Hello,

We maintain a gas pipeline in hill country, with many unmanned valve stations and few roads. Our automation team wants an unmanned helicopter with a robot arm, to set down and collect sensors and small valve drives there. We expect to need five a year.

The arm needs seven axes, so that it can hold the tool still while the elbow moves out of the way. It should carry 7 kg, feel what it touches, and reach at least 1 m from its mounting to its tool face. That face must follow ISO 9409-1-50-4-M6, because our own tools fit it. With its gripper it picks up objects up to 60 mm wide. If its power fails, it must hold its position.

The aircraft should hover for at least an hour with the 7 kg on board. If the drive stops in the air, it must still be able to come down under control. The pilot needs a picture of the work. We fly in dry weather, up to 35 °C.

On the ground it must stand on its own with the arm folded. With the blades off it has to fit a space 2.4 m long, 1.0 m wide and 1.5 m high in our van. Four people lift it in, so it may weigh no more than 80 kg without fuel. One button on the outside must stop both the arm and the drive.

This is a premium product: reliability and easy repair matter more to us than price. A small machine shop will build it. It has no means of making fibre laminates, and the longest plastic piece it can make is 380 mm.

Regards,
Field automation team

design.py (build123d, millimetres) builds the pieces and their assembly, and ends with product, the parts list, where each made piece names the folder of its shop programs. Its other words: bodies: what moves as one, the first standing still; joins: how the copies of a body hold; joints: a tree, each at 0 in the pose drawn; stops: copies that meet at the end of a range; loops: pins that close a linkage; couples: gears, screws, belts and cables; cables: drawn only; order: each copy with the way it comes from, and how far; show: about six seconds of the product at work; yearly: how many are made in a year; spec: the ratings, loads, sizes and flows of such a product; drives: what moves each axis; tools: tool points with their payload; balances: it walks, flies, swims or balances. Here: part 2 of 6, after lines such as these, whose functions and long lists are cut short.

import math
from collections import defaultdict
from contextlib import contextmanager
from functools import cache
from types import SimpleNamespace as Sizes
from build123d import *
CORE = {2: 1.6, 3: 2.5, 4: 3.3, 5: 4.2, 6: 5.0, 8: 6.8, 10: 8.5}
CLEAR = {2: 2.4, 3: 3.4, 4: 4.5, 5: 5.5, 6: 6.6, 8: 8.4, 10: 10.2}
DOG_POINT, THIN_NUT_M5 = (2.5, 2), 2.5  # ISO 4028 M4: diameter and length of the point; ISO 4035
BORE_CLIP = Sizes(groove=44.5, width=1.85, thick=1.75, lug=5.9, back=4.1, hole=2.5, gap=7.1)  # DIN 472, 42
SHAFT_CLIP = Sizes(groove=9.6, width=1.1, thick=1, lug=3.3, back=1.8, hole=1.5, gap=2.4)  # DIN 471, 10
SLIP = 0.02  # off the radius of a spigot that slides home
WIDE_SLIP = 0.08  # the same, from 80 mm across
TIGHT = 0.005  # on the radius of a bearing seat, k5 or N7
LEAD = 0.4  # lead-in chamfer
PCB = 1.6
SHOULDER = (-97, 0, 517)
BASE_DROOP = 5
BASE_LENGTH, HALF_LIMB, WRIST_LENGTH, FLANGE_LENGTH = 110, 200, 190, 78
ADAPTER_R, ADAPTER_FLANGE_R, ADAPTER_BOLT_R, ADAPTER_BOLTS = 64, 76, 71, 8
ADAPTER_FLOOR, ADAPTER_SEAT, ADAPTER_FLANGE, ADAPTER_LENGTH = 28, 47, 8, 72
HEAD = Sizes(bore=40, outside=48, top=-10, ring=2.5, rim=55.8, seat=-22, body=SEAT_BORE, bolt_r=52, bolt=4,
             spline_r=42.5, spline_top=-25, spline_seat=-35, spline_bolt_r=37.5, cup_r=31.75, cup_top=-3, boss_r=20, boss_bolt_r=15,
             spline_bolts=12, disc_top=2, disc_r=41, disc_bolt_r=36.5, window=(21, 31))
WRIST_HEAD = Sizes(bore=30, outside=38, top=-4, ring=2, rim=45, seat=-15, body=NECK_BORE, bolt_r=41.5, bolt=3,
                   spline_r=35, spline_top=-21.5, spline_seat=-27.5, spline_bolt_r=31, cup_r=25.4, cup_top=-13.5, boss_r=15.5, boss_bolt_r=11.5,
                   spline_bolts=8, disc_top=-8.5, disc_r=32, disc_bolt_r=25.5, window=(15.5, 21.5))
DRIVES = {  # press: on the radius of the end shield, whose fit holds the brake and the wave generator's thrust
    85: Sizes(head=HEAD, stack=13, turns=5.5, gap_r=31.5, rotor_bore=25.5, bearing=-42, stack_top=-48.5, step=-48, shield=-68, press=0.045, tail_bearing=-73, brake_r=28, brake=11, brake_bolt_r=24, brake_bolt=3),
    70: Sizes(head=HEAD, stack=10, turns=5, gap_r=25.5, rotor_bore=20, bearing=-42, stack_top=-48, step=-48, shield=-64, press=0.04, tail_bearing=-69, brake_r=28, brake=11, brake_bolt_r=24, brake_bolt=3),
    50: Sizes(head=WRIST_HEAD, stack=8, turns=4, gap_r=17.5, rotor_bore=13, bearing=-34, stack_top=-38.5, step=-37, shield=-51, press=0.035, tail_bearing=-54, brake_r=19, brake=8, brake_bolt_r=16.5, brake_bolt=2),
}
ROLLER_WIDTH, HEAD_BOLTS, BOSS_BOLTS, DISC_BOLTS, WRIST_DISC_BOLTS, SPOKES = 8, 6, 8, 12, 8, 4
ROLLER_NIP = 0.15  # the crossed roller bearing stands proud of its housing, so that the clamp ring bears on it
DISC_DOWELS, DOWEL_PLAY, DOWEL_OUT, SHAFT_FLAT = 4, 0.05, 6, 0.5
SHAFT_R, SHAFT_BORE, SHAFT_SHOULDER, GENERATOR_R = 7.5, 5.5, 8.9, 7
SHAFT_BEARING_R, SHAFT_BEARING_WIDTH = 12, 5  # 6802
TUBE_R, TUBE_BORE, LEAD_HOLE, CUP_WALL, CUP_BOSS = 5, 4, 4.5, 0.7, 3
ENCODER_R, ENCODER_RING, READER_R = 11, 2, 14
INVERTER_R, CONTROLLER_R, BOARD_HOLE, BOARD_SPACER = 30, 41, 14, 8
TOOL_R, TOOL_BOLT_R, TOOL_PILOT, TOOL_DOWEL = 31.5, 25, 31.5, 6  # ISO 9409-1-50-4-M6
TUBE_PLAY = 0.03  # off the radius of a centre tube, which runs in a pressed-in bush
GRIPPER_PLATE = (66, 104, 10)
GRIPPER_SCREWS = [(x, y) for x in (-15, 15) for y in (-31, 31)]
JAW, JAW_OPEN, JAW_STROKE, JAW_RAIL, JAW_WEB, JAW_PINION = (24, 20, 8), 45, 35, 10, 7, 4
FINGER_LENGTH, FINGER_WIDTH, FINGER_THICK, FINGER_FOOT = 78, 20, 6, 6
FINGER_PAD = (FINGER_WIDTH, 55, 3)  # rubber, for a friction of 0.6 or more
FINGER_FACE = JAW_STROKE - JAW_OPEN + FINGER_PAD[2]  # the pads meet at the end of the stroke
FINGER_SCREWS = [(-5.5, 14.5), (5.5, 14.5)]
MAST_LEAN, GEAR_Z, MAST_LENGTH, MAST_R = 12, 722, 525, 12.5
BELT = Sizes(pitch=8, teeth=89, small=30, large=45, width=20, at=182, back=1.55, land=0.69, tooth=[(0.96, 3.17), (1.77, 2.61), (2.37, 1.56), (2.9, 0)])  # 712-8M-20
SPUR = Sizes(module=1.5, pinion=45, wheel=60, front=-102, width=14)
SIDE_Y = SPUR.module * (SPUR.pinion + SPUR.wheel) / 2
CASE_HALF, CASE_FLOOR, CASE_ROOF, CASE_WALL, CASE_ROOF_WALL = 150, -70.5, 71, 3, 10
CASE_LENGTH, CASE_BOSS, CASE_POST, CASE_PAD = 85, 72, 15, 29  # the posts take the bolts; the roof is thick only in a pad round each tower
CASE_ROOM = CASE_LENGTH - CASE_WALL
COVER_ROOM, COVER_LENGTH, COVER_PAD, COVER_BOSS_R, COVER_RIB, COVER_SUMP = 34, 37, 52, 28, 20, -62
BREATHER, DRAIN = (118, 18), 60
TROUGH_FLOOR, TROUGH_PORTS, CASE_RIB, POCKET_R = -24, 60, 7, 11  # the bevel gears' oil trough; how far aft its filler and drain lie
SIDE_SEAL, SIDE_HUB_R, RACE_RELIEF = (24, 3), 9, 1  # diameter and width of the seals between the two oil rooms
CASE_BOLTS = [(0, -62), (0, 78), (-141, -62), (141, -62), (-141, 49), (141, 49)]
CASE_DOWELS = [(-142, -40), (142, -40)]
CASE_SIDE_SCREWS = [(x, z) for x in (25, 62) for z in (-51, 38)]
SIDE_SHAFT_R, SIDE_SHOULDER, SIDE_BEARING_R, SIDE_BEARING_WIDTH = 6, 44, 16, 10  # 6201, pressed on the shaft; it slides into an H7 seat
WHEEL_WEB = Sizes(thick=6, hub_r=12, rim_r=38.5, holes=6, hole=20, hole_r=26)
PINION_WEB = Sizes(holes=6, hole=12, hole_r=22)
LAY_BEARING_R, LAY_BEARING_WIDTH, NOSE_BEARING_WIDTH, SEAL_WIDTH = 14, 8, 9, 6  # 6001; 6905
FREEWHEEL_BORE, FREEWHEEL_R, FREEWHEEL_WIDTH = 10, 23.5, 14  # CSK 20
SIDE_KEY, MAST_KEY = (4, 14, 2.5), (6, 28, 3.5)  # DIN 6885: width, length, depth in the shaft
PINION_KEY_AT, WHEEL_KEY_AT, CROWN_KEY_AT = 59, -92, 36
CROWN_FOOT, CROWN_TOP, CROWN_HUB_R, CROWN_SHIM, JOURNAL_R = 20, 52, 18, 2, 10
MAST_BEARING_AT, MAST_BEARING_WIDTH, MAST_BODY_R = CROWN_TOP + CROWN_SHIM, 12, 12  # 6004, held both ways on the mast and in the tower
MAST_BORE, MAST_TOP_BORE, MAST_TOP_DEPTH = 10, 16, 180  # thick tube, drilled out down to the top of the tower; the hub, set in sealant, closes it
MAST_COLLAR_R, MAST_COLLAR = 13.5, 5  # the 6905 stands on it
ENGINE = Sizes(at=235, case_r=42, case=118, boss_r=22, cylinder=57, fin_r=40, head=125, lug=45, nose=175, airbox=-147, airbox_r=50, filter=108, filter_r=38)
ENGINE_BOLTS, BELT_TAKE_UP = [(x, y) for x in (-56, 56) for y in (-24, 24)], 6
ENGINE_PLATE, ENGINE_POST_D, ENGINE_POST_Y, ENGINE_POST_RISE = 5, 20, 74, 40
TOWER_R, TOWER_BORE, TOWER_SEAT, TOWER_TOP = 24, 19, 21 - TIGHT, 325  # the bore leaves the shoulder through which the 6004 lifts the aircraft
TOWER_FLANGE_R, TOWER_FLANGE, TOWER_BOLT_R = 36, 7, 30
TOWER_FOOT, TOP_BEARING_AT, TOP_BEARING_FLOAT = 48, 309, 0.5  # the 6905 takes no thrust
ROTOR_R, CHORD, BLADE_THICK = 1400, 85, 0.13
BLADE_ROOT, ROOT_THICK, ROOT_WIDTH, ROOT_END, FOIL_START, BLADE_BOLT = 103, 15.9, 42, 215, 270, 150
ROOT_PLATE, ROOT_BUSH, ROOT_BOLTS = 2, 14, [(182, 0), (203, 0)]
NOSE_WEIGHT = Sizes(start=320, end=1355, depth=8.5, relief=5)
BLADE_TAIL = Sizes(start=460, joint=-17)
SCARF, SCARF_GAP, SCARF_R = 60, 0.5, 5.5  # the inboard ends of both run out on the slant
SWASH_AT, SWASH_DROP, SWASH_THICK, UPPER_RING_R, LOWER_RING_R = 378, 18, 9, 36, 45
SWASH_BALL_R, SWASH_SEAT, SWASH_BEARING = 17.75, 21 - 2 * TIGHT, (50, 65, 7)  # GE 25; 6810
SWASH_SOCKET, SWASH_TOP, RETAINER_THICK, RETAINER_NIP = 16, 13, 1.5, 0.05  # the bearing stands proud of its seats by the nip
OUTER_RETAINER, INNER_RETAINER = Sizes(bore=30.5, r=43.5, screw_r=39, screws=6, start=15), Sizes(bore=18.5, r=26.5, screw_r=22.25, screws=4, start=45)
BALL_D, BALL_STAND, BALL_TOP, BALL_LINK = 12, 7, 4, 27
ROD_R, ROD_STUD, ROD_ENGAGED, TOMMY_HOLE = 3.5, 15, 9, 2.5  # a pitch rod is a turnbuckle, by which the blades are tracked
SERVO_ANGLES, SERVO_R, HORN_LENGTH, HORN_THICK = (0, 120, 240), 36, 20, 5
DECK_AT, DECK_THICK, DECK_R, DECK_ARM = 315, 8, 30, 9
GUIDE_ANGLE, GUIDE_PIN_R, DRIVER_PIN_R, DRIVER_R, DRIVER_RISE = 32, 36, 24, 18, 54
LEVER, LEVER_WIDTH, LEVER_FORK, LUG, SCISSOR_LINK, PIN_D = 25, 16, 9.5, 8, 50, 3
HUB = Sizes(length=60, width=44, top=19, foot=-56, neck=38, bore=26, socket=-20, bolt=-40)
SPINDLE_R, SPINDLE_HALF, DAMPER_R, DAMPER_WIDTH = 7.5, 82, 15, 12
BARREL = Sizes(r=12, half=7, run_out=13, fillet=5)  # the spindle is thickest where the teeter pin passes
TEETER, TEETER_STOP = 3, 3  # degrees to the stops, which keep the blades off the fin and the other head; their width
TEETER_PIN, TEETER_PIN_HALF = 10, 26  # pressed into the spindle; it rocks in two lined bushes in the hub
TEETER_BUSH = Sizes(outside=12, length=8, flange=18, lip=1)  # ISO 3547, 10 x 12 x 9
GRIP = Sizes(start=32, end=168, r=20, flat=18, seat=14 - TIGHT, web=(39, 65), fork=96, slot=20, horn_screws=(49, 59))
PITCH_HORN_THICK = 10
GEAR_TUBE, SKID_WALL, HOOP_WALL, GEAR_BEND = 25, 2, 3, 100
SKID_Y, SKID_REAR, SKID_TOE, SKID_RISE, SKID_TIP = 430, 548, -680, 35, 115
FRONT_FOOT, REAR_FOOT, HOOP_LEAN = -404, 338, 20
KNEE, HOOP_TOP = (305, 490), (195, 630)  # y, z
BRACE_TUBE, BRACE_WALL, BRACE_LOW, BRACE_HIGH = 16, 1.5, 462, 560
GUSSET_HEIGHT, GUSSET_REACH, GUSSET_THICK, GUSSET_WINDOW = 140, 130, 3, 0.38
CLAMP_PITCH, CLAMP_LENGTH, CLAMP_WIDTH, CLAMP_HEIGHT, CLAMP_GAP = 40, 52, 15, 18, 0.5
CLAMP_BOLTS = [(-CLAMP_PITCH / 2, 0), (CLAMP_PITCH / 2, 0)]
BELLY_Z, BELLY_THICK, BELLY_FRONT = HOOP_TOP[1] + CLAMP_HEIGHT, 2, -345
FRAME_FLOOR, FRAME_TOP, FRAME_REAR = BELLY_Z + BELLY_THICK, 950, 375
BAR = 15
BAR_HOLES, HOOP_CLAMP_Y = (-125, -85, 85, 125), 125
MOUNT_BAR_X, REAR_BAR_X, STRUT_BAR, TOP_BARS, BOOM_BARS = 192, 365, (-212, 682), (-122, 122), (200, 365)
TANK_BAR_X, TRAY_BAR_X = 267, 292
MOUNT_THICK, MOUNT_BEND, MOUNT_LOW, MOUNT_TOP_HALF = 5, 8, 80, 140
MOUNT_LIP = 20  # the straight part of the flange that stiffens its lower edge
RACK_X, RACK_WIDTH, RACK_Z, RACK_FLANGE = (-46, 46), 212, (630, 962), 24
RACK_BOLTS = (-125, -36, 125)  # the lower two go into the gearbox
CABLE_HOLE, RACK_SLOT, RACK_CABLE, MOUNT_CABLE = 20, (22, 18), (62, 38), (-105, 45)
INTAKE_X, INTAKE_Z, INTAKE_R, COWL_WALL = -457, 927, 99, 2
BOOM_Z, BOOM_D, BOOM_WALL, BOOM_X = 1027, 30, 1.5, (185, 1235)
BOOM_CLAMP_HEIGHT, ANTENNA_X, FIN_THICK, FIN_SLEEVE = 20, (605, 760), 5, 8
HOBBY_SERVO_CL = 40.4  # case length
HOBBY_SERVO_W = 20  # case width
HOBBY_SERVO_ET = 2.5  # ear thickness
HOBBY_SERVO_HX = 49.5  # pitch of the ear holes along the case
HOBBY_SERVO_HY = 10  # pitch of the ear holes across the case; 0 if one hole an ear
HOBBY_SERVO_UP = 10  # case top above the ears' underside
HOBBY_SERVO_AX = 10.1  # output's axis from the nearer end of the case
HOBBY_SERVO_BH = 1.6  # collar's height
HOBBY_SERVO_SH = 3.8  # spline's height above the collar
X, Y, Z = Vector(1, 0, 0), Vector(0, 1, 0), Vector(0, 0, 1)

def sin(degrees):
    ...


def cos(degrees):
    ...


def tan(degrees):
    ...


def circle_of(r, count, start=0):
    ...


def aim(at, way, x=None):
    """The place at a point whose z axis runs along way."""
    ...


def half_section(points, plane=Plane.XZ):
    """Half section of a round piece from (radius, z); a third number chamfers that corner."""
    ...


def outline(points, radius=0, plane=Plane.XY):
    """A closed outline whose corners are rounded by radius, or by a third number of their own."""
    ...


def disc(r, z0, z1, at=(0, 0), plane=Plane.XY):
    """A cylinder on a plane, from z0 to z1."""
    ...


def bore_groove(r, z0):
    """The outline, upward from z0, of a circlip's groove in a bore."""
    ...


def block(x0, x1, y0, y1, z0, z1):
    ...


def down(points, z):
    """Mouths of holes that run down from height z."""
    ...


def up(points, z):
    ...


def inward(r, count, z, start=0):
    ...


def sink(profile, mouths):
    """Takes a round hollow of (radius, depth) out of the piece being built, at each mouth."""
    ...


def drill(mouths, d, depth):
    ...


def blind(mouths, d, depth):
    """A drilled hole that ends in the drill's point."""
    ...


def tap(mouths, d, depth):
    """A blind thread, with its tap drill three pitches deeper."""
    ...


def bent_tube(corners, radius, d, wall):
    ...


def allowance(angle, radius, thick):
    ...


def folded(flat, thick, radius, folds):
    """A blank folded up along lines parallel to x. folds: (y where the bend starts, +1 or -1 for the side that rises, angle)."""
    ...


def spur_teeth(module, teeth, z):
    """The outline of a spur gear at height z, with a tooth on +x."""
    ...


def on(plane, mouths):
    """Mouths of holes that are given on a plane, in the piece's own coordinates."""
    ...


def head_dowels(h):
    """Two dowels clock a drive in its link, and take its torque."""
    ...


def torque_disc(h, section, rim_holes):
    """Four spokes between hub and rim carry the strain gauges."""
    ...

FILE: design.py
def make_torque_disc():
    h = HEAD
    section = [(TUBE_R + 0.03, h.cup_top, LEAD), (h.disc_r - WIDE_SLIP, h.cup_top, LEAD), (h.disc_r - WIDE_SLIP, h.disc_top), (TUBE_R + 0.03, h.disc_top)]
    return torque_disc(h, section, {CLEAR[3]: circle_of(h.disc_bolt_r, DISC_BOLTS), 3 + DOWEL_PLAY: circle_of(h.disc_bolt_r, DISC_DOWELS, 45)})


def make_wrist_torque_disc():
    h, under = WRIST_HEAD, WRIST_HEAD.top - ROLLER_WIDTH
    section = [(TUBE_R + 0.03, h.cup_top, LEAD), (h.disc_r, h.cup_top), (h.disc_r, under), (h.bore, under), (h.bore, h.disc_top, LEAD), (TUBE_R + 0.03, h.disc_top)]
    return torque_disc(h, section, {3: circle_of(h.disc_bolt_r, WRIST_DISC_BOLTS, 22.5)})


def brake_face(size):
    return DRIVES[size].tail_bearing - 1


def tail_end(size):
    """Where the encoders end."""
    return brake_face(size) - DRIVES[size].brake - 2 * (ENCODER_RING + 0.5)


def drive_housing(size):
    d, h, stator = DRIVES[size], DRIVES[size].head, size / 2
    under, end, body, can = h.top - ROLLER_WIDTH, brake_face(size), h.body - SLIP, stator + 2.5
    with BuildPart() as housing:
        revolve(half_section([(can, end, LEAD), (can, d.step), (body, d.step, LEAD), (body, h.seat), (h.rim, h.seat, LEAD), (h.rim, h.top - ROLLER_NIP), (h.outside, h.top - ROLLER_NIP, LEAD), (h.outside, under),
                              (h.outside - 2.5, under), (h.outside - 2.5, under - 0.6), (h.spline_r, under - 0.6, 0.3), (h.spline_r, h.spline_seat),
                              (h.cup_r + 1, h.spline_seat), (h.cup_r + 1, h.spline_seat - 0.6), (SHAFT_BEARING_R - 1.5, h.spline_seat - 0.6),
                              (SHAFT_BEARING_R - 1.5, d.bearing + SHAFT_BEARING_WIDTH), (SHAFT_BEARING_R - TIGHT, d.bearing + SHAFT_BEARING_WIDTH), (SHAFT_BEARING_R - TIGHT, d.bearing, LEAD),
                              (stator - 1.2, d.bearing), (stator - 1.2, d.stack_top), (stator, d.stack_top), (stator, d.shield), (stator + 0.6, d.shield), (stator + 0.6, end, LEAD)]), Axis.Z)
        drill(down(circle_of(h.bolt_r, HEAD_BOLTS), h.top), CLEAR[h.bolt], h.top - h.seat)
        drill(down(head_dowels(h), h.top), h.bolt, h.top - h.seat)
        spline_screws = down(circle_of(h.spline_bolt_r, h.spline_bolts, 15), h.spline_seat)
        if h.spline_bolt_r < stator:
            drill(spline_screws, h.bolt, h.spline_seat - d.bearing)
        else:
            tap(spline_screws, h.bolt, 1.8 * h.bolt)
    return housing.part


def motor_shaft(size):
    d, h = DRIVES[size], DRIVES[size].head
    top, end, hub_top, hub_end = h.spline_top - 1, tail_end(size) + ENCODER_RING + 0.5, d.stack_top + 1, d.stack_top - d.stack - 1
    nose, journal = GENERATOR_R - SLIP, SHAFT_R + TIGHT
    with BuildPart() as shaft:
        revolve(half_section([(SHAFT_BORE, top), (nose, top, LEAD), (nose, h.spline_seat), (journal, h.spline_seat), (journal, d.bearing), (SHAFT_SHOULDER, d.bearing),
                              (SHAFT_SHOULDER, hub_top), (d.rotor_bore - 0.03, hub_top, LEAD), (d.rotor_bore - 0.03, hub_end, LEAD), (SHAFT_SHOULDER, hub_end),
                              (SHAFT_SHOULDER, d.tail_bearing + SHAFT_BEARING_WIDTH), (journal, d.tail_bearing + SHAFT_BEARING_WIDTH), (journal, end, LEAD), (SHAFT_BORE, end)]), Axis.Z)
        add([block(GENERATOR_R - SHAFT_FLAT, 10, -5, 5, h.spline_seat, top), block(SHAFT_R - SHAFT_FLAT, 10, -5, 5, end, brake_face(size))], mode=Mode.SUBTRACT)  # drive the wave generator and the brake disc
        if size > 50:  # lightening holes
            drill(down(circle_of((d.rotor_bore + SHAFT_SHOULDER) / 2, 6), hub_top), round(d.rotor_bore - SHAFT_SHOULDER - 4), d.stack + 2)
    return shaft.part


def lead_hole(size):
    """Where the stator's leads pass the end shield."""
    return ((size / 2 + DRIVES[size].brake_r) / 2 - 0.2, 0)


def end_shield(size):
    d, end, rim = DRIVES[size], brake_face(size), size / 2 + 0.6 + DRIVES[size].press
    top = d.tail_bearing + SHAFT_BEARING_WIDTH
    boss = [(SHAFT_BEARING_R + 2, d.shield), (SHAFT_BEARING_R + 2, top)] if top > d.shield else []
    with BuildPart() as shield:
        revolve(half_section([(SHAFT_BEARING_R - 1.5, end), (rim, end), (rim, d.shield, 0.3), *boss, (SHAFT_BEARING_R - TIGHT, top, LEAD), (SHAFT_BEARING_R - TIGHT, d.tail_bearing),
                              (SHAFT_BEARING_R - 1.5, d.tail_bearing)]), Axis.Z)
        drill(up(circle_of(d.brake_bolt_r, 3, 90), end), d.brake_bolt, d.shield - end)
        drill(up([lead_hole(size)], end), LEAD_HOLE, d.shield - end)
    return shield.part


def centre_tube(size):
    top, end, r = DRIVES[size].head.disc_top, tail_end(size), TUBE_R - TUBE_PLAY
    with BuildPart() as tube:
        revolve(half_section([(TUBE_BORE, end), (r, end, LEAD), (r, top, LEAD), (TUBE_BORE, top)]), Axis.Z)
    return tube.part


def make_shoulder_housing():
    return drive_housing(85)


def make_elbow_housing():
    return drive_housing(70)


def make_wrist_housing():
    return drive_housing(50)


def make_shoulder_shaft():
    return motor_shaft(85)


def make_elbow_shaft():
    return motor_shaft(70)


def make_wrist_shaft():
    return motor_shaft(50)


def make_shoulder_shield():
    return end_shield(85)


def make_elbow_shield():
    return end_shield(70)


def make_wrist_shield():
    return end_shield(50)


def make_shoulder_tube():
    return centre_tube(85)


def make_elbow_tube():
    return centre_tube(70)


def make_wrist_tube():
    return centre_tube(50)


def round_board(r, screw_r):
    with BuildPart() as board:
        with BuildSketch():
            Circle(r)
            Circle(BOARD_HOLE / 2, mode=Mode.SUBTRACT)
            with Locations(circle_of(screw_r, 3, 90)):
                Circle(1.6, mode=Mode.SUBTRACT)
        extrude(amount=PCB)
    return board.part


def make_inverter_board():
    return round_board(INVERTER_R, DRIVES[70].brake_bolt_r)


def make_controller_board():
    """Supply board and joint controller on one card"""
    return round_board(CONTROLLER_R, HEAD.disc_bolt_r)


# ================================================================ gripper
def make_gripper_plate():
    thick = GRIPPER_PLATE[2]
    with BuildPart() as plate:
        with BuildSketch():
            RectangleRounded(*GRIPPER_PLATE[:2], 12)
        extrude(amount=thick)
        add(disc(TOOL_PILOT / 2 - SLIP, -3, 0))  # ISO 9409-1-50 pilot
        drill(down(circle_of(TOOL_BOLT_R, 4, 45), thick), CLEAR[6], thick)
        drill(down(circle_of(TOOL_BOLT_R, 4, 45), thick), 11, 6)
        drill(down([(TOOL_BOLT_R, 0)], thick), TOOL_DOWEL + 0.1, thick)
        drill(down(GRIPPER_SCREWS, thick), 4, thick)
        drill(down([(0, 0)], thick), 12, thick + 3)
    return plate.part


def make_finger():
    """y = 0 is the jaw's inner edge."""
    with BuildPart() as finger:
        extrude(outline([(FINGER_FACE, 0), (JAW[1], 0), (JAW[1], FINGER_FOOT), (FINGER_FACE + FINGER_THICK + 1, FINGER_FOOT, 3.5),
                         (FINGER_FACE + FINGER_THICK - 2, FINGER_LENGTH, 2), (FINGER_FACE, FINGER_LENGTH)], plane=Plane.YZ), FINGER_WIDTH / 2, both=True)
        drill(up(FINGER_SCREWS, 0), CLEAR[4], FINGER_FOOT)
    return finger.part


def make_finger_pad():
    with BuildPart() as pad:
        with BuildSketch():
            RectangleRounded(*FINGER_PAD[:2], 2)
        extrude(amount=FINGER_PAD[2])
    return pad.part


# ================================================================ gearbox
# Its pieces lie with x across the aircraft, y up from the layshaft and z along the shafts.
# The spur gears dip in oil under the cover, the bevel pinions in 0.5 l of oil in their own trough; the joint faces take liquid sealant.
def roof_point(side, along, across):
    """A point along a mast's axis from the gears' apex, and across it toward the outside."""
    return (side * (SIDE_Y + along * sin(MAST_LEAN) + across * cos(MAST_LEAN)), along * cos(MAST_LEAN) - across * sin(MAST_LEAN))


def roof_height(x, roof=CASE_ROOF):
    return (roof - (abs(x) - SIDE_Y) * sin(MAST_LEAN)) / cos(MAST_LEAN)


def case_outline():
    return outline([(-CASE_HALF, CASE_FLOOR), (CASE_HALF, CASE_FLOOR), (CASE_HALF, roof_height(CASE_HALF)), (0, roof_height(0), 20), (-CASE_HALF, roof_height(CASE_HALF))], 3)


def case_pocket(floor, pads=True):
    """The room for the gears, over one half of its floor; it leaves a post at each bolt, and pads for the towers."""
    wall, leg, thin, thick = CASE_HALF - CASE_WALL, CASE_HALF - CASE_POST, CASE_ROOF - CASE_WALL, CASE_ROOF - CASE_ROOF_WALL
    pad = [(leg, roof_height(leg, thick)), (*roof_point(1, thick, -CASE_PAD), 4), roof_point(1, thin, thick - thin - CASE_PAD)]
    half = [*floor, (wall, 24), (leg, 33, 4), *(pad if pads else [(leg, roof_height(leg, thin))]), (14, roof_height(14, thin))]
    return outline(half + [(0, 66, 7)] + [(-p[0], *p[1:]) for p in half[::-1]], POCKET_R)


def pedestal(x, r):
    """The outline of a bearing's boss, which stands on the trough's floor."""
    return [(x - r, TROUGH_FLOOR), (x - r, r, r - 1), (x + r, r, r - 1), (x + r, TROUGH_FLOOR)]


def roof_mouth(side, across, z):
    return (*roof_point(side, CASE_ROOF, across), z), Vector(-side * sin(MAST_LEAN), -cos(MAST_LEAN))


TROUGH_FILLER, TROUGH_DRAIN = roof_mouth(-1, 0, TROUGH_PORTS), ((0, CASE_FLOOR, TROUGH_PORTS), Y)


def gearbox_half(front):
    """Under the trough the rear half stands on three legs; the front half is closed there, as the back of the spur gears' room."""
    shafts, corner = [(-SIDE_Y, 0), (SIDE_Y, 0)], [(CASE_HALF - CASE_WALL, TROUGH_FLOOR)]
    pedestals = pedestal(0, LAY_BEARING_R + 5)[2:] * front + pedestal(SIDE_Y, SIDE_BEARING_R + 5)
    low, deep = (CASE_FLOOR + CASE_WALL, CASE_ROOM) if front else (CASE_FLOOR - 2 * POCKET_R, CASE_LENGTH)
    high, leg, reach = TROUGH_FLOOR - CASE_WALL, CASE_HALF - CASE_POST, TOWER_BOLT_R * cos(45)
    with BuildPart() as case:
        extrude(case_outline(), CASE_LENGTH)
        extrude(case_pocket(corner), CASE_BOSS, mode=Mode.SUBTRACT)
        extrude(case_pocket(pedestals + corner), CASE_ROOM, mode=Mode.SUBTRACT)
        drill(up(shafts, CASE_BOSS), 2 * SIDE_BEARING_R, SIDE_BEARING_WIDTH)
        for side in (-1, 1):
            lightening = [(CASE_RIB, high), (CASE_RIB, low), (leg, low), (leg, high)]
            extrude(outline([(side * x, y) for x, y in lightening], POCKET_R), deep, mode=Mode.SUBTRACT)
            drill([roof_mouth(side, 0, 0)], 2 * TOWER_R + 0.1, CASE_ROOF_WALL + 1)
            drill([roof_mouth(side, across, reach) for across in (-reach, reach)], 5, CASE_ROOF_WALL + 1)
            tap([((side * CASE_HALF, y, z), -X * side) for z, y in CASE_SIDE_SCREWS], 5, 10)
        drill(up(CASE_DOWELS, 0), 5 + 0.1 * front, 11)
        if front:
            drill(up(CASE_BOLTS, 0), 7.5, CASE_LENGTH)
            drill(up(shafts, CASE_BOSS), SIDE_SEAL[0], CASE_LENGTH)
            drill(down([(0, 0)], CASE_LENGTH), 2 * LAY_BEARING_R, LAY_BEARING_WIDTH)
            drill(down([(0, 0)], CASE_LENGTH), 2 * LAY_BEARING_R - 6, LAY_BEARING_WIDTH + RACE_RELIEF)
            drill(down(CASE_DOWELS, CASE_LENGTH), 5, 11)
        else:
            tap(up(CASE_BOLTS, 0), 6, 20)
            drill(up(shafts, CASE_BOSS), SIDE_SEAL[0], SIDE_BEARING_WIDTH + RACE_RELIEF)  # clears the inner ring
            drill([TROUGH_FILLER], 8, CASE_ROOF_WALL + 1)
            drill([TROUGH_DRAIN], 8, 12)
            drill([TROUGH_DRAIN], CORE[8], TROUGH_FLOOR - CASE_FLOOR)
    return case.part


def make_gearbox_front():
    return gearbox_half(True)


def make_gearbox_rear():
    return gearbox_half(False)


def make_gear_cover():
    posts = [(s * ENGINE_POST_Y, ENGINE_POST_RISE) for s in (-1, 1)]
    leg = CASE_HALF - CASE_POST
    sump = [(6, -55, 4), (18, COVER_SUMP), (leg, COVER_SUMP), (leg, -35, 4), (CASE_HALF - CASE_WALL, -30)]
    with BuildPart() as cover:
        extrude(case_outline(), COVER_LENGTH)
        with BuildSketch(Plane.XY.offset(COVER_LENGTH)):
            Circle(COVER_BOSS_R)
            for x, y in posts:
                SlotCenterPoint((x / 2, y / 2), (x, y), COVER_RIB)
            fillet([v for v in vertices() if abs(Vector(v).length - COVER_BOSS_R) < 1e-4 and abs(v.Y) > 1e-4], 11)
            with Locations(BREATHER):
                Circle(COVER_RIB / 2)
        extrude(amount=COVER_PAD - COVER_LENGTH)
        extrude(case_pocket(sump, pads=False), COVER_ROOM, mode=Mode.SUBTRACT)
        drill(up([(0, 0)], COVER_ROOM), 2 * TOWER_SEAT, NOSE_BEARING_WIDTH)
        drill(up([(0, 0)], COVER_ROOM), 2 * TOWER_BORE, COVER_PAD)
        drill(down([(0, 0)], COVER_PAD), 2 * TOWER_SEAT, SEAL_WIDTH)
        tap(down(posts, COVER_PAD), 6, 11)
        drill(down([BREATHER], COVER_PAD), 8, COVER_PAD - COVER_ROOM)
        drill([((DRAIN, CASE_FLOOR, COVER_ROOM / 2), Y)], 8, COVER_SUMP - CASE_FLOOR)
        drill(up(CASE_BOLTS, 0), CLEAR[6], COVER_LENGTH)
        drill(up(CASE_DOWELS, 0), 5.1, 11)
    return cover.part


def make_side_wheel(teeth=True):
    # The spur teeth are hobbed and case-hardened, not ground
    length, bore, tip = -SPUR.front - CASE_BOSS - SIDE_BEARING_WIDTH, SIDE_SHAFT_R + SLIP, SPUR.module * (SPUR.wheel + 2) / 2
    with BuildPart() as wheel:
        revolve(half_section([(bore, 0, LEAD), (tip, 0), (tip, SPUR.width), (SIDE_HUB_R, SPUR.width), (SIDE_HUB_R, length, LEAD), (bore, length, LEAD)]), Axis.Z)
        with BuildSketch():
            Circle(WHEEL_WEB.rim_r)
            Circle(WHEEL_WEB.hub_r, mode=Mode.SUBTRACT)
        extrude(amount=SPUR.width - WHEEL_WEB.thick, mode=Mode.SUBTRACT)
        drill(down(circle_of(WHEEL_WEB.hole_r, WHEEL_WEB.holes, 30), SPUR.width), WHEEL_WEB.hole, WHEEL_WEB.thick)
        if teeth:
            extrude(spur_teeth(SPUR.module, SPUR.wheel, 0), length, dir=Z, mode=Mode.INTERSECT)
            add(block(0, SIDE_SHAFT_R + 1.8, -SIDE_KEY[0] / 2, SIDE_KEY[0] / 2, 0, length), mode=Mode.SUBTRACT)
    return wheel.part


# The layshaft's ground seats, for the freewheels, for the front bearing and seal, and for the rear bearing: radius, from, to.
LAY_SEATS = [(FREEWHEEL_BORE + 2 * TIGHT, 0.5 - BELT.at - FREEWHEEL_WIDTH, FREEWHEEL_WIDTH - BELT.at), (MAST_R + TIGHT, -CASE_LENGTH - COVER_PAD - 3, -CASE_LENGTH - COVER_ROOM),
             (SIDE_SHAFT_R + TIGHT, -CASE_LENGTH, LAY_BEARING_WIDTH - CASE_LENGTH)]


def make_layshaft(teeth=True):
    (seat, nose, pulley), (journal, outside, front), (spigot, rear, tail) = LAY_SEATS
    tip, start, end = SPUR.module * (SPUR.pinion + 2) / 2, SPUR.front - 1, SPUR.front + SPUR.width + 1
    with BuildPart() as shaft:
        revolve(half_section([(0, nose), (seat, nose, LEAD), (seat, pulley), (12, pulley), (12, outside - 2), (journal, outside), (journal, front), (14.5, front),
                              (14.5, end), (8, end), (8, rear), (spigot, rear), (spigot, tail, LEAD), (0, tail)]), Axis.Z)
        if teeth:
            extrude(spur_teeth(SPUR.module, SPUR.pinion, start), end - start, dir=Z)
        else:
            add(disc(tip, start, end))
        drill(down(circle_of(PINION_WEB.hole_r, PINION_WEB.holes), end), PINION_WEB.hole, end - start)
        tap(up([(0, 0)], nose), 8, 18)
    return shaft.part


def keyway(key, shaft_r, z):
    with BuildSketch(Plane((shaft_r - key[2], 0, z), x_dir=Z, z_dir=X)) as slot:
        SlotOverall(key[1], key[0])
    return slot.sketch


def make_side_shaft():
    rear, front = CASE_BOSS + SIDE_BEARING_WIDTH - 0.5, SPUR.front + 0.5
    with BuildPart() as shaft:
        revolve(half_section([(0, front - 13), (5, front - 13, 1), (5, front - 2.5), (3.9, front - 2.5), (3.9, front), (SIDE_SHAFT_R, front, LEAD), (SIDE_SHAFT_R, -SIDE_SHOULDER), (7.5, -SIDE_SHOULDER),
                              (7.5, SIDE_SHOULDER), (SIDE_SHAFT_R, SIDE_SHOULDER), (SIDE_SHAFT_R, rear, LEAD), (0, rear)]), Axis.Z)
        for z in (WHEEL_KEY_AT, -PINION_KEY_AT, PINION_KEY_AT):
            extrude(keyway(SIDE_KEY, SIDE_SHAFT_R, z), 5, mode=Mode.SUBTRACT)
    return shaft.part


def make_shaft_sleeve():
    with BuildPart() as sleeve:
        revolve(half_section([(SIDE_SHAFT_R + 0.1, 0, LEAD), (8, 0), (8, CASE_BOSS - SIDE_SHOULDER), (SIDE_SHAFT_R + 0.1, CASE_BOSS - SIDE_SHOULDER, LEAD)]), Axis.Z)
    return sleeve.part


ENGINE_RISE = INTAKE_Z - GEAR_Z
ENGINE_POSTS = {"Lower": (-CASE_LENGTH - COVER_PAD, GEAR_Z + ENGINE_POST_RISE), "Upper": (TOP_BARS[0] - BAR / 2, FRAME_TOP - BAR / 2)}  # x, z of their rear ends


def make_engine_plate():
    """The crankshaft passes through the origin; the engine slides in slots to tighten the belt."""
    low, high = (z - INTAKE_Z for _, z in ENGINE_POSTS.values())
    half, top, fork = ENGINE_POST_Y + 12, ENGINE_BOLTS[-1][1] + BELT_TAKE_UP + 10, ENGINE.boss_r + 0.5
    side = [(half, low - 12), (half, top - 14), (half - 14, top), (fork, top, 3), (fork, -fork - BELT_TAKE_UP, 20)]
    with BuildPart() as plate:
        with BuildSketch():
            add(outline(side + [(-p[0], *p[1:]) for p in side[::-1]], 10))
            with Locations((0, low / 2 - 20)):
                RectangleRounded(2 * half - 56, -low - 64, 16, mode=Mode.SUBTRACT)
            with Locations(ENGINE_BOLTS):
                SlotCenterToCenter(2 * BELT_TAKE_UP, CLEAR[6], rotation=90, mode=Mode.SUBTRACT)
            with Locations([(s * ENGINE_POST_Y, y) for s in (-1, 1) for y in (low, high)]):
                Circle(CLEAR[6] / 2, mode=Mode.SUBTRACT)
        extrude(amount=ENGINE_PLATE)
    return plate.part


def make_lower_engine_post():
    return post(ENGINE_POST_D, ENGINE.at - ENGINE_PLATE + ENGINE_POSTS["Lower"][0], 6)


def make_upper_engine_post():
    return post(ENGINE_POST_D, ENGINE.at - ENGINE_PLATE + ENGINE_POSTS["Upper"][0], 6)


# ================================================================ masts, controls and heads; z runs up the mast from the gears' apex
DECK_LEVELS, DECK_SCREWS = (DECK_AT - HOBBY_SERVO_HX, DECK_AT), (150, 270)

# The mast's ground seats, for crown wheel and 6004, for 6905 and seal, and for the sliding swash ball, driver and hub: radius, from, to.
MAST_SEATS = [(JOURNAL_R + TIGHT, CROWN_FOOT + 0.5, MAST_BEARING_AT + MAST_BEARING_WIDTH), (MAST_R + TIGHT, TOP_BEARING_AT, TOWER_TOP + 2), (MAST_R - SLIP, TOWER_TOP + 2, MAST_LENGTH + HUB.socket)]


def deck_screws(r, z):
    return [inward(r, 1, z, angle)[0] for angle in DECK_SCREWS]


def driver_screws(r, z):
    return inward(r, 3, z)[1:]


def make_tower():
    flange, lower, upper = CASE_ROOF + TOWER_FLANGE, MAST_BEARING_AT + MAST_BEARING_WIDTH, TOP_BEARING_AT - TOP_BEARING_FLOAT
    with BuildPart() as tower:
        revolve(half_section([(TOWER_SEAT, TOWER_FOOT, LEAD), (TOWER_R, TOWER_FOOT, LEAD), (TOWER_R, CASE_ROOF), (TOWER_FLANGE_R, CASE_ROOF, LEAD), (TOWER_FLANGE_R, flange, 1), (TOWER_R, flange),
                              (TOWER_R, TOWER_TOP, LEAD), (TOWER_SEAT, TOWER_TOP, 1), (TOWER_SEAT, upper), (TOWER_BORE, upper), (TOWER_BORE, lower), (TOWER_SEAT, lower),
                              *bore_groove(TOWER_SEAT, MAST_BEARING_AT - BORE_CLIP.width)[::-1]]), Axis.Z)
        drill(down(circle_of(TOWER_BOLT_R, 4, 45), flange), CLEAR[5], TOWER_FLANGE)
        drill([mouth for z in DECK_LEVELS for mouth in deck_screws(TOWER_R, z)], DOG_POINT[0], TOWER_R - TOWER_BORE + 1)  # set the height and the phase of the servo decks
    return tower.part


def make_mast():
    (journal, foot, lower), (seat, upper, step), (slide, _, top) = MAST_SEATS
    bore, wide = MAST_BORE / 2, MAST_TOP_BORE / 2
    with BuildPart() as mast:
        revolve(half_section([(bore, foot - 11), (8.5, foot - 11, 0.7), (8.5, foot - 2), (7.7, foot - 2), (7.7, foot), (journal, foot, LEAD), (journal, lower), (MAST_BODY_R, lower),
                              (MAST_BODY_R, upper - 2 * MAST_COLLAR), (MAST_COLLAR_R, upper - MAST_COLLAR), (MAST_COLLAR_R, upper), (seat, upper), (seat, step),
                              (slide, step), (slide, top, 1), (bore, top)]), Axis.Z)
        sink([(wide, 0), (wide, MAST_TOP_DEPTH), (0, MAST_TOP_DEPTH + wide * tan(20))], down([(0, 0)], top))
        extrude(keyway(MAST_KEY, JOURNAL_R, CROWN_KEY_AT), 5, mode=Mode.SUBTRACT)
        drill([((0, MAST_R + 1, MAST_LENGTH + HUB.bolt), -Y)], 8.1, 2 * MAST_R + 2)
        blind(driver_screws(MAST_R, SWASH_AT + DRIVER_RISE), DOG_POINT[0], DOG_POINT[1] + 0.5)  # clock the swash driver to the hub
    return mast.part


SERVO_AT = DECK_AT - (HOBBY_SERVO_HX - HOBBY_SERVO_CL) / 2 - HOBBY_SERVO_AX
SERVO_EARS = -BALL_STAND - 2 - HOBBY_SERVO_SH - HOBBY_SERVO_BH - HOBBY_SERVO_UP  # across the radius on which its pushrod stands


def make_servo_deck():
    face = SERVO_EARS + HOBBY_SERVO_ET
    with BuildPart() as deck:
        with BuildSketch():
            Circle(DECK_R)
            for angle in SERVO_ANGLES:
                with Locations(Rot(0, 0, angle) * Pos(0, face)):
                    Rectangle(SERVO_R + HOBBY_SERVO_W / 2, DECK_ARM, align=Align.MIN)
            Rectangle(GUIDE_PIN_R + LUG / 2, LUG, rotation=GUIDE_ANGLE, align=(Align.MIN, Align.CENTER))
            fillet([v for v in vertices() if abs(Vector(v).length - DECK_R) < 1e-4 and abs(v.Y) > 1e-4], 1.6)
            Circle(TOWER_R + SLIP, mode=Mode.SUBTRACT)
        extrude(amount=DECK_THICK / 2, both=True)
        for angle in SERVO_ANGLES:
            drill(on(Plane(Rot(0, 0, angle)), [((SERVO_R + s * HOBBY_SERVO_HY / 2, face, 0), Y) for s in (-1, 1)]), 3, DECK_ARM)
        drill(on(Plane(Rot(0, 0, GUIDE_ANGLE)), [((GUIDE_PIN_R, LUG / 2, 0), -Y)]), PIN_D, LUG)
        drill(deck_screws(DECK_R, 0), 4, DECK_R - TOWER_R + 1)
    return deck.part


SWASH_RACE_AT = SWASH_THICK / 2 + RETAINER_NIP - SWASH_BEARING[2]  # the bearing's underside, from the lower ring's middle


def retainer_screws(ring):
    return circle_of(ring.screw_r, ring.screws, ring.start)


def make_upper_swash_ring():
    half, socket, race = SWASH_THICK / 2, SWASH_SOCKET / 2, SWASH_RACE_AT - SWASH_DROP
    sleeve, seat, foot = SWASH_BEARING[0] / 2 + 2 * TIGHT, race + SWASH_BEARING[2], race + RETAINER_NIP
    with BuildPart() as ring:
        revolve(half_section([(SWASH_SEAT, SWASH_TOP, LEAD), (sleeve + 2, SWASH_TOP, 1), (sleeve + 2, half), (UPPER_RING_R, half, LEAD), (UPPER_RING_R, -half, LEAD), (sleeve + 2, -half), (sleeve + 2, seat),
                              (sleeve, seat), (sleeve, foot, LEAD), (SWASH_SEAT - 1.5, foot), (SWASH_SEAT - 1.5, -socket), (SWASH_SEAT, -socket), *bore_groove(SWASH_SEAT, socket)]), Axis.Z)
        tap([inward(UPPER_RING_R, 1, 0, angle)[0] for angle in (0, 90, 270)], 5, 10)
        tap(up(retainer_screws(INNER_RETAINER), foot), 3, 7.5)
    return ring.part


def make_lower_swash_ring():
    half, seat = SWASH_THICK / 2, SWASH_BEARING[1] / 2 - 2 * TIGHT
    with BuildPart() as ring:
        revolve(half_section([(seat, half, LEAD), (LOWER_RING_R, half, LEAD), (LOWER_RING_R, -half, LEAD), (seat - 2, -half), (seat - 2, SWASH_RACE_AT), (seat, SWASH_RACE_AT)]), Axis.Z)
        tap([inward(LOWER_RING_R, 1, 0, angle)[0] for angle in (*SERVO_ANGLES, GUIDE_ANGLE)], 5, 8)
        drill(down(retainer_screws(OUTER_RETAINER), half), 3, SWASH_THICK)
    return ring.part


def retainer(ring):
    """Clamps one race of the swashplate's bearing to its shoulder, so that the plate carries pull as well as push."""
    with BuildPart() as plate:
        with BuildSketch():
            Circle(ring.r)
            Circle(ring.bore, mode=Mode.SUBTRACT)
            with Locations(retainer_screws(ring)):
                Circle(CLEAR[3] / 2, mode=Mode.SUBTRACT)
        extrude(amount=RETAINER_THICK)
    return plate.part


def make_outer_retainer():
    return retainer(OUTER_RETAINER)


def make_inner_retainer():
    return retainer(INNER_RETAINER)


def make_swash_driver():
    with BuildPart() as collar:
        with BuildSketch():
            Circle(DRIVER_R)
            Rectangle(DRIVER_PIN_R + LUG / 2, LUG, align=(Align.MIN, Align.CENTER))
            fillet([v for v in vertices() if abs(Vector(v).length - DRIVER_R) < 1e-4], 1.6)
            Circle(MAST_R, mode=Mode.SUBTRACT)
        extrude(amount=LUG / 2, both=True)
        drill([((DRIVER_PIN_R, LUG / 2, 0), -Y)], PIN_D, LUG)
        drill(driver_screws(DRIVER_R, 0), 4, DRIVER_R - MAST_R + 1)
    return collar.part


def make_scissor_lever():
    with BuildPart() as lever:
        with BuildSketch():
            with Locations((LEVER / 2, 0)):
                Rectangle(LEVER + LUG, LEVER_WIDTH)
            with Locations((0, 0), (LEVER, 0)):
                RectangleRounded(2 * LEVER_FORK, LUG + 0.2, 1.6, mode=Mode.SUBTRACT)
        extrude(amount=3, both=True)
        drill([((x, LEVER_WIDTH / 2, 0), -Y) for x in (0, LEVER)], PIN_D + 0.05, LEVER_WIDTH)
    return lever.part


def stud_end(z, way, length=10):
    """The outline of an M5 stud that takes a ball link, with its relief."""
    return [(1.9, z), (1.9, z + 2 * way), (2.5, z + 2 * way), (2.5, z + length * way, 0.6), (0, z + length * way)]


def make_scissor_link():
    """Its pin is at the origin, its ball link at +z."""
    shoulder = SCISSOR_LINK - BALL_LINK
    with BuildPart() as link:
        revolve(half_section([(0, -LUG / 2), (LUG / 2, -LUG / 2, 1), (LUG / 2, shoulder), *stud_end(shoulder, 1)]), Axis.Z)
        drill([((0, LUG, 0), -Y)], PIN_D, 2 * LUG)
    return link.part


ROD_START = BALL_LINK + ROD_STUD - ROD_ENGAGED  # from a ball to the pitch rod's shoulder


def make_pitch_rod():
    """Its upper stud has a left-hand thread."""
    length = MAST_LENGTH - SWASH_AT - 2 * ROD_START
    with BuildPart() as rod:
        revolve(half_section([*stud_end(0, -1, ROD_STUD)[::-1], (ROD_R, 0), (ROD_R, length), *stud_end(length, 1, ROD_STUD)]), Axis.Z)
        drill([((0, ROD_R + 1, length / 2), -Y)], TOMMY_HOLE, 2 * ROD_R + 2)
    return rod.part


def make_hub():
    half = HUB.length / 2
    with BuildPart() as hub:
        side = [(HUB.neck / 2, HUB.foot, 2), (HUB.neck / 2, -26, 6), (half, -HUB.top, 2), (half, HUB.top, 3)]
        extrude(outline(side + [(-x, z, r) for x, z, r in side[::-1]], plane=Plane.XZ), HUB.width / 2, both=True)
        drill([((-half, 0, 0), X)], HUB.bore, HUB.length)
        drill([((s * half, 0, 0), -X * s) for s in (-1, 1)], 2 * DAMPER_R, DAMPER_WIDTH + TEETER_STOP)
        drill(up([(0, 0)], HUB.foot), 2 * MAST_R, HUB.socket - HUB.foot)
        drill([((0, HUB.width / 2, HUB.bolt), -Y)], 8.1, HUB.width)
        drill([((0, HUB.width / 2, 0), -Y)], TEETER_BUSH.outside, HUB.width)
    return hub.part


def make_spindle():
    r = SPINDLE_R + TIGHT
    half = [(BARREL.r, BARREL.half), (r, BARREL.run_out, BARREL.fillet), (r, SPINDLE_HALF - LEAD), (r - LEAD, SPINDLE_HALF), (0, SPINDLE_HALF)]
    with BuildPart() as spindle:
        revolve(outline(half + [(p[0], -p[1], *p[2:]) for p in half[::-1]], plane=Plane.XZ), Axis.Z)
        tap(down([(0, 0)], SPINDLE_HALF) + up([(0, 0)], -SPINDLE_HALF), 8, 20)
        drill([((0, BARREL.r + 1, 0), -Y)], TEETER_PIN, 2 * BARREL.r + 2)
    return spindle.part


TEETER_CLIP_AT = HUB.width / 2 + TEETER_BUSH.lip + 0.1
# The teeter pin's ground seats: radius, from, to.
PIN_SEATS = [(TEETER_PIN / 2 - SLIP, -TEETER_PIN_HALF, -BARREL.r), (TEETER_PIN / 2 + 2 * TIGHT, -BARREL.r, BARREL.r), (TEETER_PIN / 2 - SLIP, BARREL.r, TEETER_PIN_HALF)]


def make_teeter_pin():
    _, (tight, _, step), (journal, _, end) = PIN_SEATS
    floor, near, far = SHAFT_CLIP.groove / 2, TEETER_CLIP_AT, TEETER_CLIP_AT + SHAFT_CLIP.width
    half = [(tight, step), (journal, step), (journal, near), (floor, near), (floor, far), (journal, far), (journal, end, LEAD), (0, end)]
    with BuildPart() as pin:
        revolve(half_section(half + [(p[0], -p[1], *p[2:]) for p in half[::-1]]), Axis.Z)
    return pin.part


def make_teeter_stop():
    """Clamped on the spindle by the grip's bearings; its rim leans, to land flat in the hub's bore. z runs out from the teeter pin."""
    bore, start, end, boss = SPINDLE_R + 0.025, HUB.length / 2 - TEETER_STOP, HUB.length / 2, SPINDLE_R + 2
    rim = [((DAMPER_R - z * sin(TEETER)) / cos(TEETER), z) for z in (start, end)]
    with BuildPart() as collar:
        revolve(half_section([(bore, start, LEAD), *rim, (boss, end), (boss, GRIP.start), (bore, GRIP.start)]), Axis.Z)
    return collar.part


def make_blade_grip():
    """z runs out along the blade from the hub's centre; the blade bolt lies along x."""
    g = GRIP
    with BuildPart() as grip:
        revolve(half_section([(g.seat, g.start, LEAD), (g.r, g.start, 1.5), (g.r, g.end, 1.5), (g.seat + 0.2, g.end), (g.seat + 0.2, g.web[1] + 7), (g.seat, g.web[1] + 7), (g.seat, g.web[1]),
                              (g.seat - 2, g.web[1]), (g.seat - 2, g.web[0]), (g.seat, g.web[0])]), Axis.Z)
        with BuildSketch(Plane.XZ):
            with Locations((0, g.end)):
                RectangleRounded(g.slot, 2 * (g.end - g.fork), 6.5)
        extrude(amount=g.r, both=True, mode=Mode.SUBTRACT)
        add([block(*sorted((s * g.flat, s * 25)), -g.r, g.r, BLADE_BOLT - 15, g.end) for s in (-1, 1)], mode=Mode.SUBTRACT)
        add(block(-g.r, g.r, g.flat, 25, g.start, g.web[1]), mode=Mode.SUBTRACT)
        drill([((-g.r, 0, BLADE_BOLT), X)], CLEAR[10], 2 * g.r)
        drill([((0, g.flat, z), -Y) for z in g.horn_screws], 4, g.flat - g.seat + 4)
    return grip.part


def make_pitch_horn():
    foot, tip = GRIP.flat, UPPER_RING_R
    with BuildPart() as horn:
        extrude(outline([(GRIP.web[1] - 1, foot), (GRIP.web[1] - 1, foot + 6, 1), (43, foot + 6, 3.2), (37, tip, 6), (-6, tip, 1), (-6, tip - 8, 1), (32, tip - 8, 3.2), (35, foot, 3)]), PITCH_HORN_THICK / 2, both=True)
        drill([((x, foot, 0), Y) for x in GRIP.horn_screws], CLEAR[4], 6)
        drill([((0, tip, 0), -Y)], 5, 8)
    return horn.part


def foil_half(y):
    """Half the thickness of the NACA 0013 foil with a blunt tail; y = 0 is the quarter chord."""
    u = 0.25 - y / CHORD
    return 5 * BLADE_THICK * CHORD * (0.2969 * u ** 0.5 - 0.126 * u - 0.3516 * u ** 2 + 0.2843 * u ** 3 - 0.1036 * u ** 4) + 0.6 * u


def blade_section(foil):
    """(y, half the thickness) from nose to tail: 1 gives the foil, 0 the root's block."""
    shares = [1 - cos(90 * k / 20) for k in range(21)]
    if foil:
        return [(y := CHORD * (0.246 - 0.996 * share), foil_half(y)) for share in shares]
    return [(ROOT_WIDTH * (0.5 - share), ROOT_THICK / 2) for share in shares]


NOSE_JOINT = CHORD / 4 - NOSE_WEIGHT.depth


def strip_section(joint):
    """(y, z) round the part of the foil that lies beyond a joint of the spar."""
    upper = sorted([(joint, foil_half(joint))] + [(y, z) for y, z in blade_section(1) if y / joint > 1], reverse=True)
    return upper + [(y, -z) for y, z in upper[::-1]]


def root_outline():
    return outline([(BLADE_ROOT, -ROOT_WIDTH / 2, 12), (ROOT_END, -ROOT_WIDTH / 2), (ROOT_END, ROOT_WIDTH / 2), (BLADE_ROOT, ROOT_WIDTH / 2, 12)])


def make_blade():
    """The spar, with the root and the tip block that the brass nose bears on."""
    def section(x, foil):
        upper = blade_section(foil)
        lower = [(y, -z) for y, z in upper]
        place = lambda points: [(x, *p) for p in points]
        curve = lambda points: Edge.make_spline([Vector(p) for p in place(points)], parameters=list(range(len(points))))
        return Face(Wire([curve(upper), Edge.make_line(*place([upper[-1], lower[-1]])), curve(lower[::-1]), Edge.make_line(*place([lower[0], upper[0]]))]))

    with BuildPart() as blade:
        extrude(root_outline(), ROOT_THICK / 2, both=True)
        loft([section(ROOT_END, 0), section(FOIL_START, 1)], ruled=True)
        extrude(section(FOIL_START, 1), ROTOR_R - FOIL_START, dir=X)
        for start, end, joint in ((NOSE_WEIGHT.start, NOSE_WEIGHT.end, NOSE_JOINT), (BLADE_TAIL.start, ROTOR_R + 1, BLADE_TAIL.joint)):
            out = joint + math.copysign(CHORD, joint)
            extrude(outline([(start, joint, SCARF_R), (end, joint), (end, out), (start - CHORD * tan(SCARF), out)]), ROOT_THICK, both=True, mode=Mode.SUBTRACT)
        drill(down([(NOSE_WEIGHT.end - NOSE_WEIGHT.relief / 2, NOSE_JOINT)], ROOT_THICK / 2), NOSE_WEIGHT.relief, ROOT_THICK)  # frees the corner; it fills with epoxy
        drill(down([(BLADE_BOLT, 0)], ROOT_THICK / 2), ROOT_BUSH, ROOT_THICK)
        drill(down(ROOT_BOLTS, ROOT_THICK / 2), 5.2, ROOT_THICK)
    return blade.part


def blade_strip(joint, start, end):
    """A length of the foil's nose or tail, bonded to the spar with epoxy."""
    with BuildPart() as strip:
        extrude(outline(strip_section(joint), plane=Plane.YZ.offset(FOIL_START)), end - FOIL_START)
        split(bisect_by=Plane((start + SCARF_GAP, joint, 0), z_dir=(cos(SCARF), math.copysign(sin(SCARF), joint), 0)), keep=Keep.TOP)
    return strip.part


def make_nose_weight():
    return blade_strip(NOSE_JOINT, NOSE_WEIGHT.start, NOSE_WEIGHT.end)


def make_blade_tail():
    return blade_strip(BLADE_TAIL.joint, BLADE_TAIL.start, ROTOR_R)


def make_root_plate():
    """Bonded and bolted to each side of the root, it takes the blade's pull to the bush."""
    with BuildPart() as plate:
        extrude(root_outline(), ROOT_PLATE)
        drill(up([(BLADE_BOLT, 0)], 0), ROOT_BUSH, ROOT_PLATE)
        drill(up(ROOT_BOLTS, 0), 5.2, ROOT_PLATE)
    return plate.part


def make_root_bush():
    bore, r, half = CLEAR[10] / 2, ROOT_BUSH / 2 - SLIP, ROOT_THICK / 2 + ROOT_PLATE
    with BuildPart() as bush:
        revolve(half_section([(bore, -half), (r, -half, 0.2), (r, half, 0.2), (bore, half)]), Axis.Z)
    return bush.part


# ================================================================ landing gear
SKID_Z = GEAR_TUBE / 2
FRONT_HOOP = Pos(FRONT_FOOT, 0, SKID_Z) * Rot(0, HOOP_LEAN, 0)  # a hoop lies in its own YZ plane
REAR_HOOP = Pos(REAR_FOOT, 0, SKID_Z) * Rot(0, 0, 180) * Rot(0, HOOP_LEAN, 0)
HOOP_RUN = (HOOP_TOP[1] - SKID_Z) * tan(HOOP_LEAN)
HOOP_X = (FRONT_FOOT + HOOP_RUN, REAR_FOOT - HOOP_RUN)
HOOP_BARS = (HOOP_X[0] + CLAMP_PITCH / 2, HOOP_X[1] - CLAMP_PITCH / 2)  # a cross bar takes the inner bolt of each clamp
HOOP_NUTS = [(2 * x - bar, s * HOOP_CLAMP_Y) for x, bar in zip(HOOP_X, HOOP_BARS) for s in (-1, 1)]
ARM_BASE = Pos(SHOULDER) * Rot(0, -90 - BASE_DROOP, 0) * Pos(0, 0, -BASE_LENGTH - HALF_LIMB)
SKID_PATH = [(SKID_REAR, 0, 0), (SKID_TOE, 0, 0), (SKID_TOE - SKID_TIP * cos(SKID_RISE), 0, SKID_TIP * sin(SKID_RISE))]
HOOP_PATH = [(0, side * y, (z - SKID_Z) / cos(HOOP_LEAN)) for side in (-1, 1) for y, z in [(SKID_Y, SKID_Z), KNEE, HOOP_TOP][::-side]]


def spot(place, *point):
    """A point of a placed piece, in the frame that it is placed in."""
    return (place * Pos(*point)).position


def heading(place, way):
    return spot(place, way) - place.position


def leg_point(front, side, z):
    """The centre of a leg at height z."""
    (y0, z0), (y1, z1) = ((SKID_Y, SKID_Z), KNEE) if z <= KNEE[1] else (KNEE, HOOP_TOP)
    run = (z - SKID_Z) * tan(HOOP_LEAN)
    return Vector(FRONT_FOOT + run if front else REAR_FOOT - run, side * (y0 + (y1 - y0) * (z - z0) / (z1 - z0)), z)


def leg_way(front, side, z):
    return (leg_point(front, side, z) - leg_point(front, side, z - 1)).normalized()


def notch(mouths):
    """Copes a tube's ends to the tubes that cross them."""
    drill([(Vector(at) - way * 40, way) for at, way in mouths], GEAR_TUBE, 80)


def make_skid():
    return bent_tube(SKID_PATH, GEAR_BEND, GEAR_TUBE, SKID_WALL)


def hoop_notches():
    return [(HOOP_PATH[k], heading(FRONT_HOOP.inverse(), X)) for k in (0, -1)]


def make_hoop():
    with BuildPart() as hoop:
        add(bent_tube(HOOP_PATH, GEAR_BEND, GEAR_TUBE, HOOP_WALL))
        notch(hoop_notches())
    return hoop.part


def brace_layout(side):
    """Place, length and notches of the brace from a rear knee to the front hoop."""
    ends = [(False, side, BRACE_LOW), (True, side, BRACE_HIGH)]
    low, high = (leg_point(*end) for end in ends)
    place = aim(low, high - low, (high - low).cross(Z))
    return place, (high - low).length, [(spot(place.inverse(), leg_point(*end)), heading(place.inverse(), leg_way(*end))) for end in ends]


def brace(side):
    _, length, notches = brace_layout(side)
    with BuildPart() as tube:
        with BuildSketch():
            Circle(BRACE_TUBE / 2)
            Circle(BRACE_TUBE / 2 - BRACE_WALL, mode=Mode.SUBTRACT)
        extrude(amount=length)
        notch(notches)
    return tube.part


def make_left_brace():
    return brace(-1)


def make_right_brace():
    return brace(1)


def gusset(reach):
    """A web between skid (along x) and leg; reach > 0 on the side that the leg leans to."""
    way = leg_way(True, 1, 100)
    leg, r, side = Vector(way.X, math.hypot(way.Y, way.Z)), GEAR_TUBE / 2, math.copysign(1, reach)
    corner = Vector((r * leg.X + side * r) / leg.Y, r)
    toe, peak = Vector(reach, r), corner + leg * GUSSET_HEIGHT
    with BuildPart() as web:
        extrude(outline([(p.X, p.Y) for p in (corner + (toe - corner) * GUSSET_WINDOW, toe, peak, corner + (peak - corner) * GUSSET_WINDOW)]), GUSSET_THICK)
    return web.part


def make_outer_gusset():
    return gusset(-GUSSET_REACH)


def make_inner_gusset():
    return gusset(GUSSET_REACH)


def clamp_half(tube, height):
    """The tube lies along y at the origin; the half stands above it."""
    with BuildPart() as half:
        with BuildSketch(Plane.XZ):
            with Locations((0, CLAMP_GAP)):
                Rectangle(CLAMP_LENGTH, height - CLAMP_GAP, align=(Align.CENTER, Align.MIN))
            Circle(tube / 2, mode=Mode.SUBTRACT)
            if height > CLAMP_LENGTH:
                with Locations((0, (height + tube / 2) / 2)):
                    RectangleRounded(CLAMP_PITCH - 14, height - tube / 2 - 14, 7, mode=Mode.SUBTRACT)
        extrude(amount=CLAMP_WIDTH / 2, both=True)
        if height > CLAMP_LENGTH:
            tap(down(CLAMP_BOLTS, height) + up(CLAMP_BOLTS, CLAMP_GAP), 5, 12)
        else:
            drill(down(CLAMP_BOLTS, height), CLEAR[5], height)
    return half.part


def make_tube_clamp():
    return clamp_half(GEAR_TUBE, CLAMP_HEIGHT)


def make_boom_clamp():
    return clamp_half(BOOM_D, BOOM_CLAMP_HEIGHT)


def make_boom_saddle():
    return clamp_half(BOOM_D, BOOM_Z - FRAME_TOP)


MOUNT_PLACE = ARM_BASE * Pos(0, 0, ADAPTER_SEAT) * aim((0, 0, 0), -Z, Y)  # y up, z aft
MOUNT_FOLD = 90 + BASE_DROOP
MOUNT_RISE = (BELLY_Z - MOUNT_BEND - MOUNT_THICK - spot(MOUNT_PLACE, 0, 0, MOUNT_THICK + MOUNT_BEND).Z) / cos(BASE_DROOP)


def mount_plate_blank():
    bend_end = MOUNT_RISE + allowance(MOUNT_FOLD, MOUNT_BEND, MOUNT_THICK)
    screws = bend_end + MOUNT_BAR_X - spot(MOUNT_PLACE, 0, MOUNT_RISE, MOUNT_THICK + MOUNT_BEND).X
    leg = lambda v: (leg_point(False, 1, spot(MOUNT_PLACE, 0, v, 0).Z).Y - GEAR_TUBE / 2 - 0.5, v)
    lip = (leg(-MOUNT_LOW)[0], -MOUNT_LOW - allowance(90, MOUNT_BEND, MOUNT_THICK) - MOUNT_LIP, 5)
    half = [lip, leg(-MOUNT_LOW), leg(-MOUNT_LOW + 18), (MOUNT_TOP_HALF, MOUNT_RISE - 22, 15), (MOUNT_TOP_HALF, screws + 12, 5)]
    with BuildSketch() as blank:
        add(outline(half + [(-p[0], *p[1:]) for p in half[::-1]]))
        Circle(ADAPTER_R + 0.2, mode=Mode.SUBTRACT)
        with Locations(MOUNT_CABLE):
            Circle(CABLE_HOLE / 2 + 2, mode=Mode.SUBTRACT)
        with Locations(circle_of(ADAPTER_BOLT_R, ADAPTER_BOLTS, 180 / ADAPTER_BOLTS) + [(y, screws) for y in BAR_HOLES]):
            Circle(CLEAR[5] / 2, mode=Mode.SUBTRACT)
    return blank.sketch, MOUNT_THICK, MOUNT_BEND, [(-MOUNT_LOW, -1, 90), (MOUNT_RISE, 1, MOUNT_FOLD)]


def make_mount_plate():
    with BuildPart() as plate:
        add(folded(*mount_plate_blank()))
    return plate.part


BARS = [*[(x, FRAME_FLOOR + BAR / 2) for x in (*HOOP_BARS, MOUNT_BAR_X, REAR_BAR_X)], STRUT_BAR, *[(x, FRAME_TOP - BAR / 2) for x in (*TOP_BARS, *BOOM_BARS)],
        *[(x, FRAME_FLOOR + BAR / 2) for x in (TANK_BAR_X, TRAY_BAR_X)]]
SADDLE_BAR = (BOOM_BARS[0], FRAME_TOP - BAR / 2)  # it lies close over the tank, and goes in with its saddle screwed on
GEARBOX_SCREWS = [(s * x, GEAR_Z + z) for s in (-1, 1) for x, z in CASE_SIDE_SCREWS[:2]]
RACK_MIDDLE = sum(RACK_Z) / 2
RACK_SCREWS = [(x + s * (RACK_FLANGE - 8), RACK_MIDDLE + z) for x, s in zip(RACK_X, (-1, 1)) for z in RACK_BOLTS]
SIDE_CABLE = (sum(RACK_X) / 2, 835)
FUEL_UNITS = {"Header tank": (-272, -52), "Fuel pump": (-272, 62), "Fuel valve": (-272, 25), "Fuel filter": (-272, -8)}
FUEL_SIZES = {"Header tank": (64, 90), "Fuel pump": (32, 80), "Fuel valve": (24, 55), "Fuel filter": (24, 70)}
FUEL_SCREWS = [(-15, 0), (15, 0)]
TOP_SCREWS = [(x, y) for x in TOP_BARS for y in (BAR_HOLES[1], BAR_HOLES[-2])]
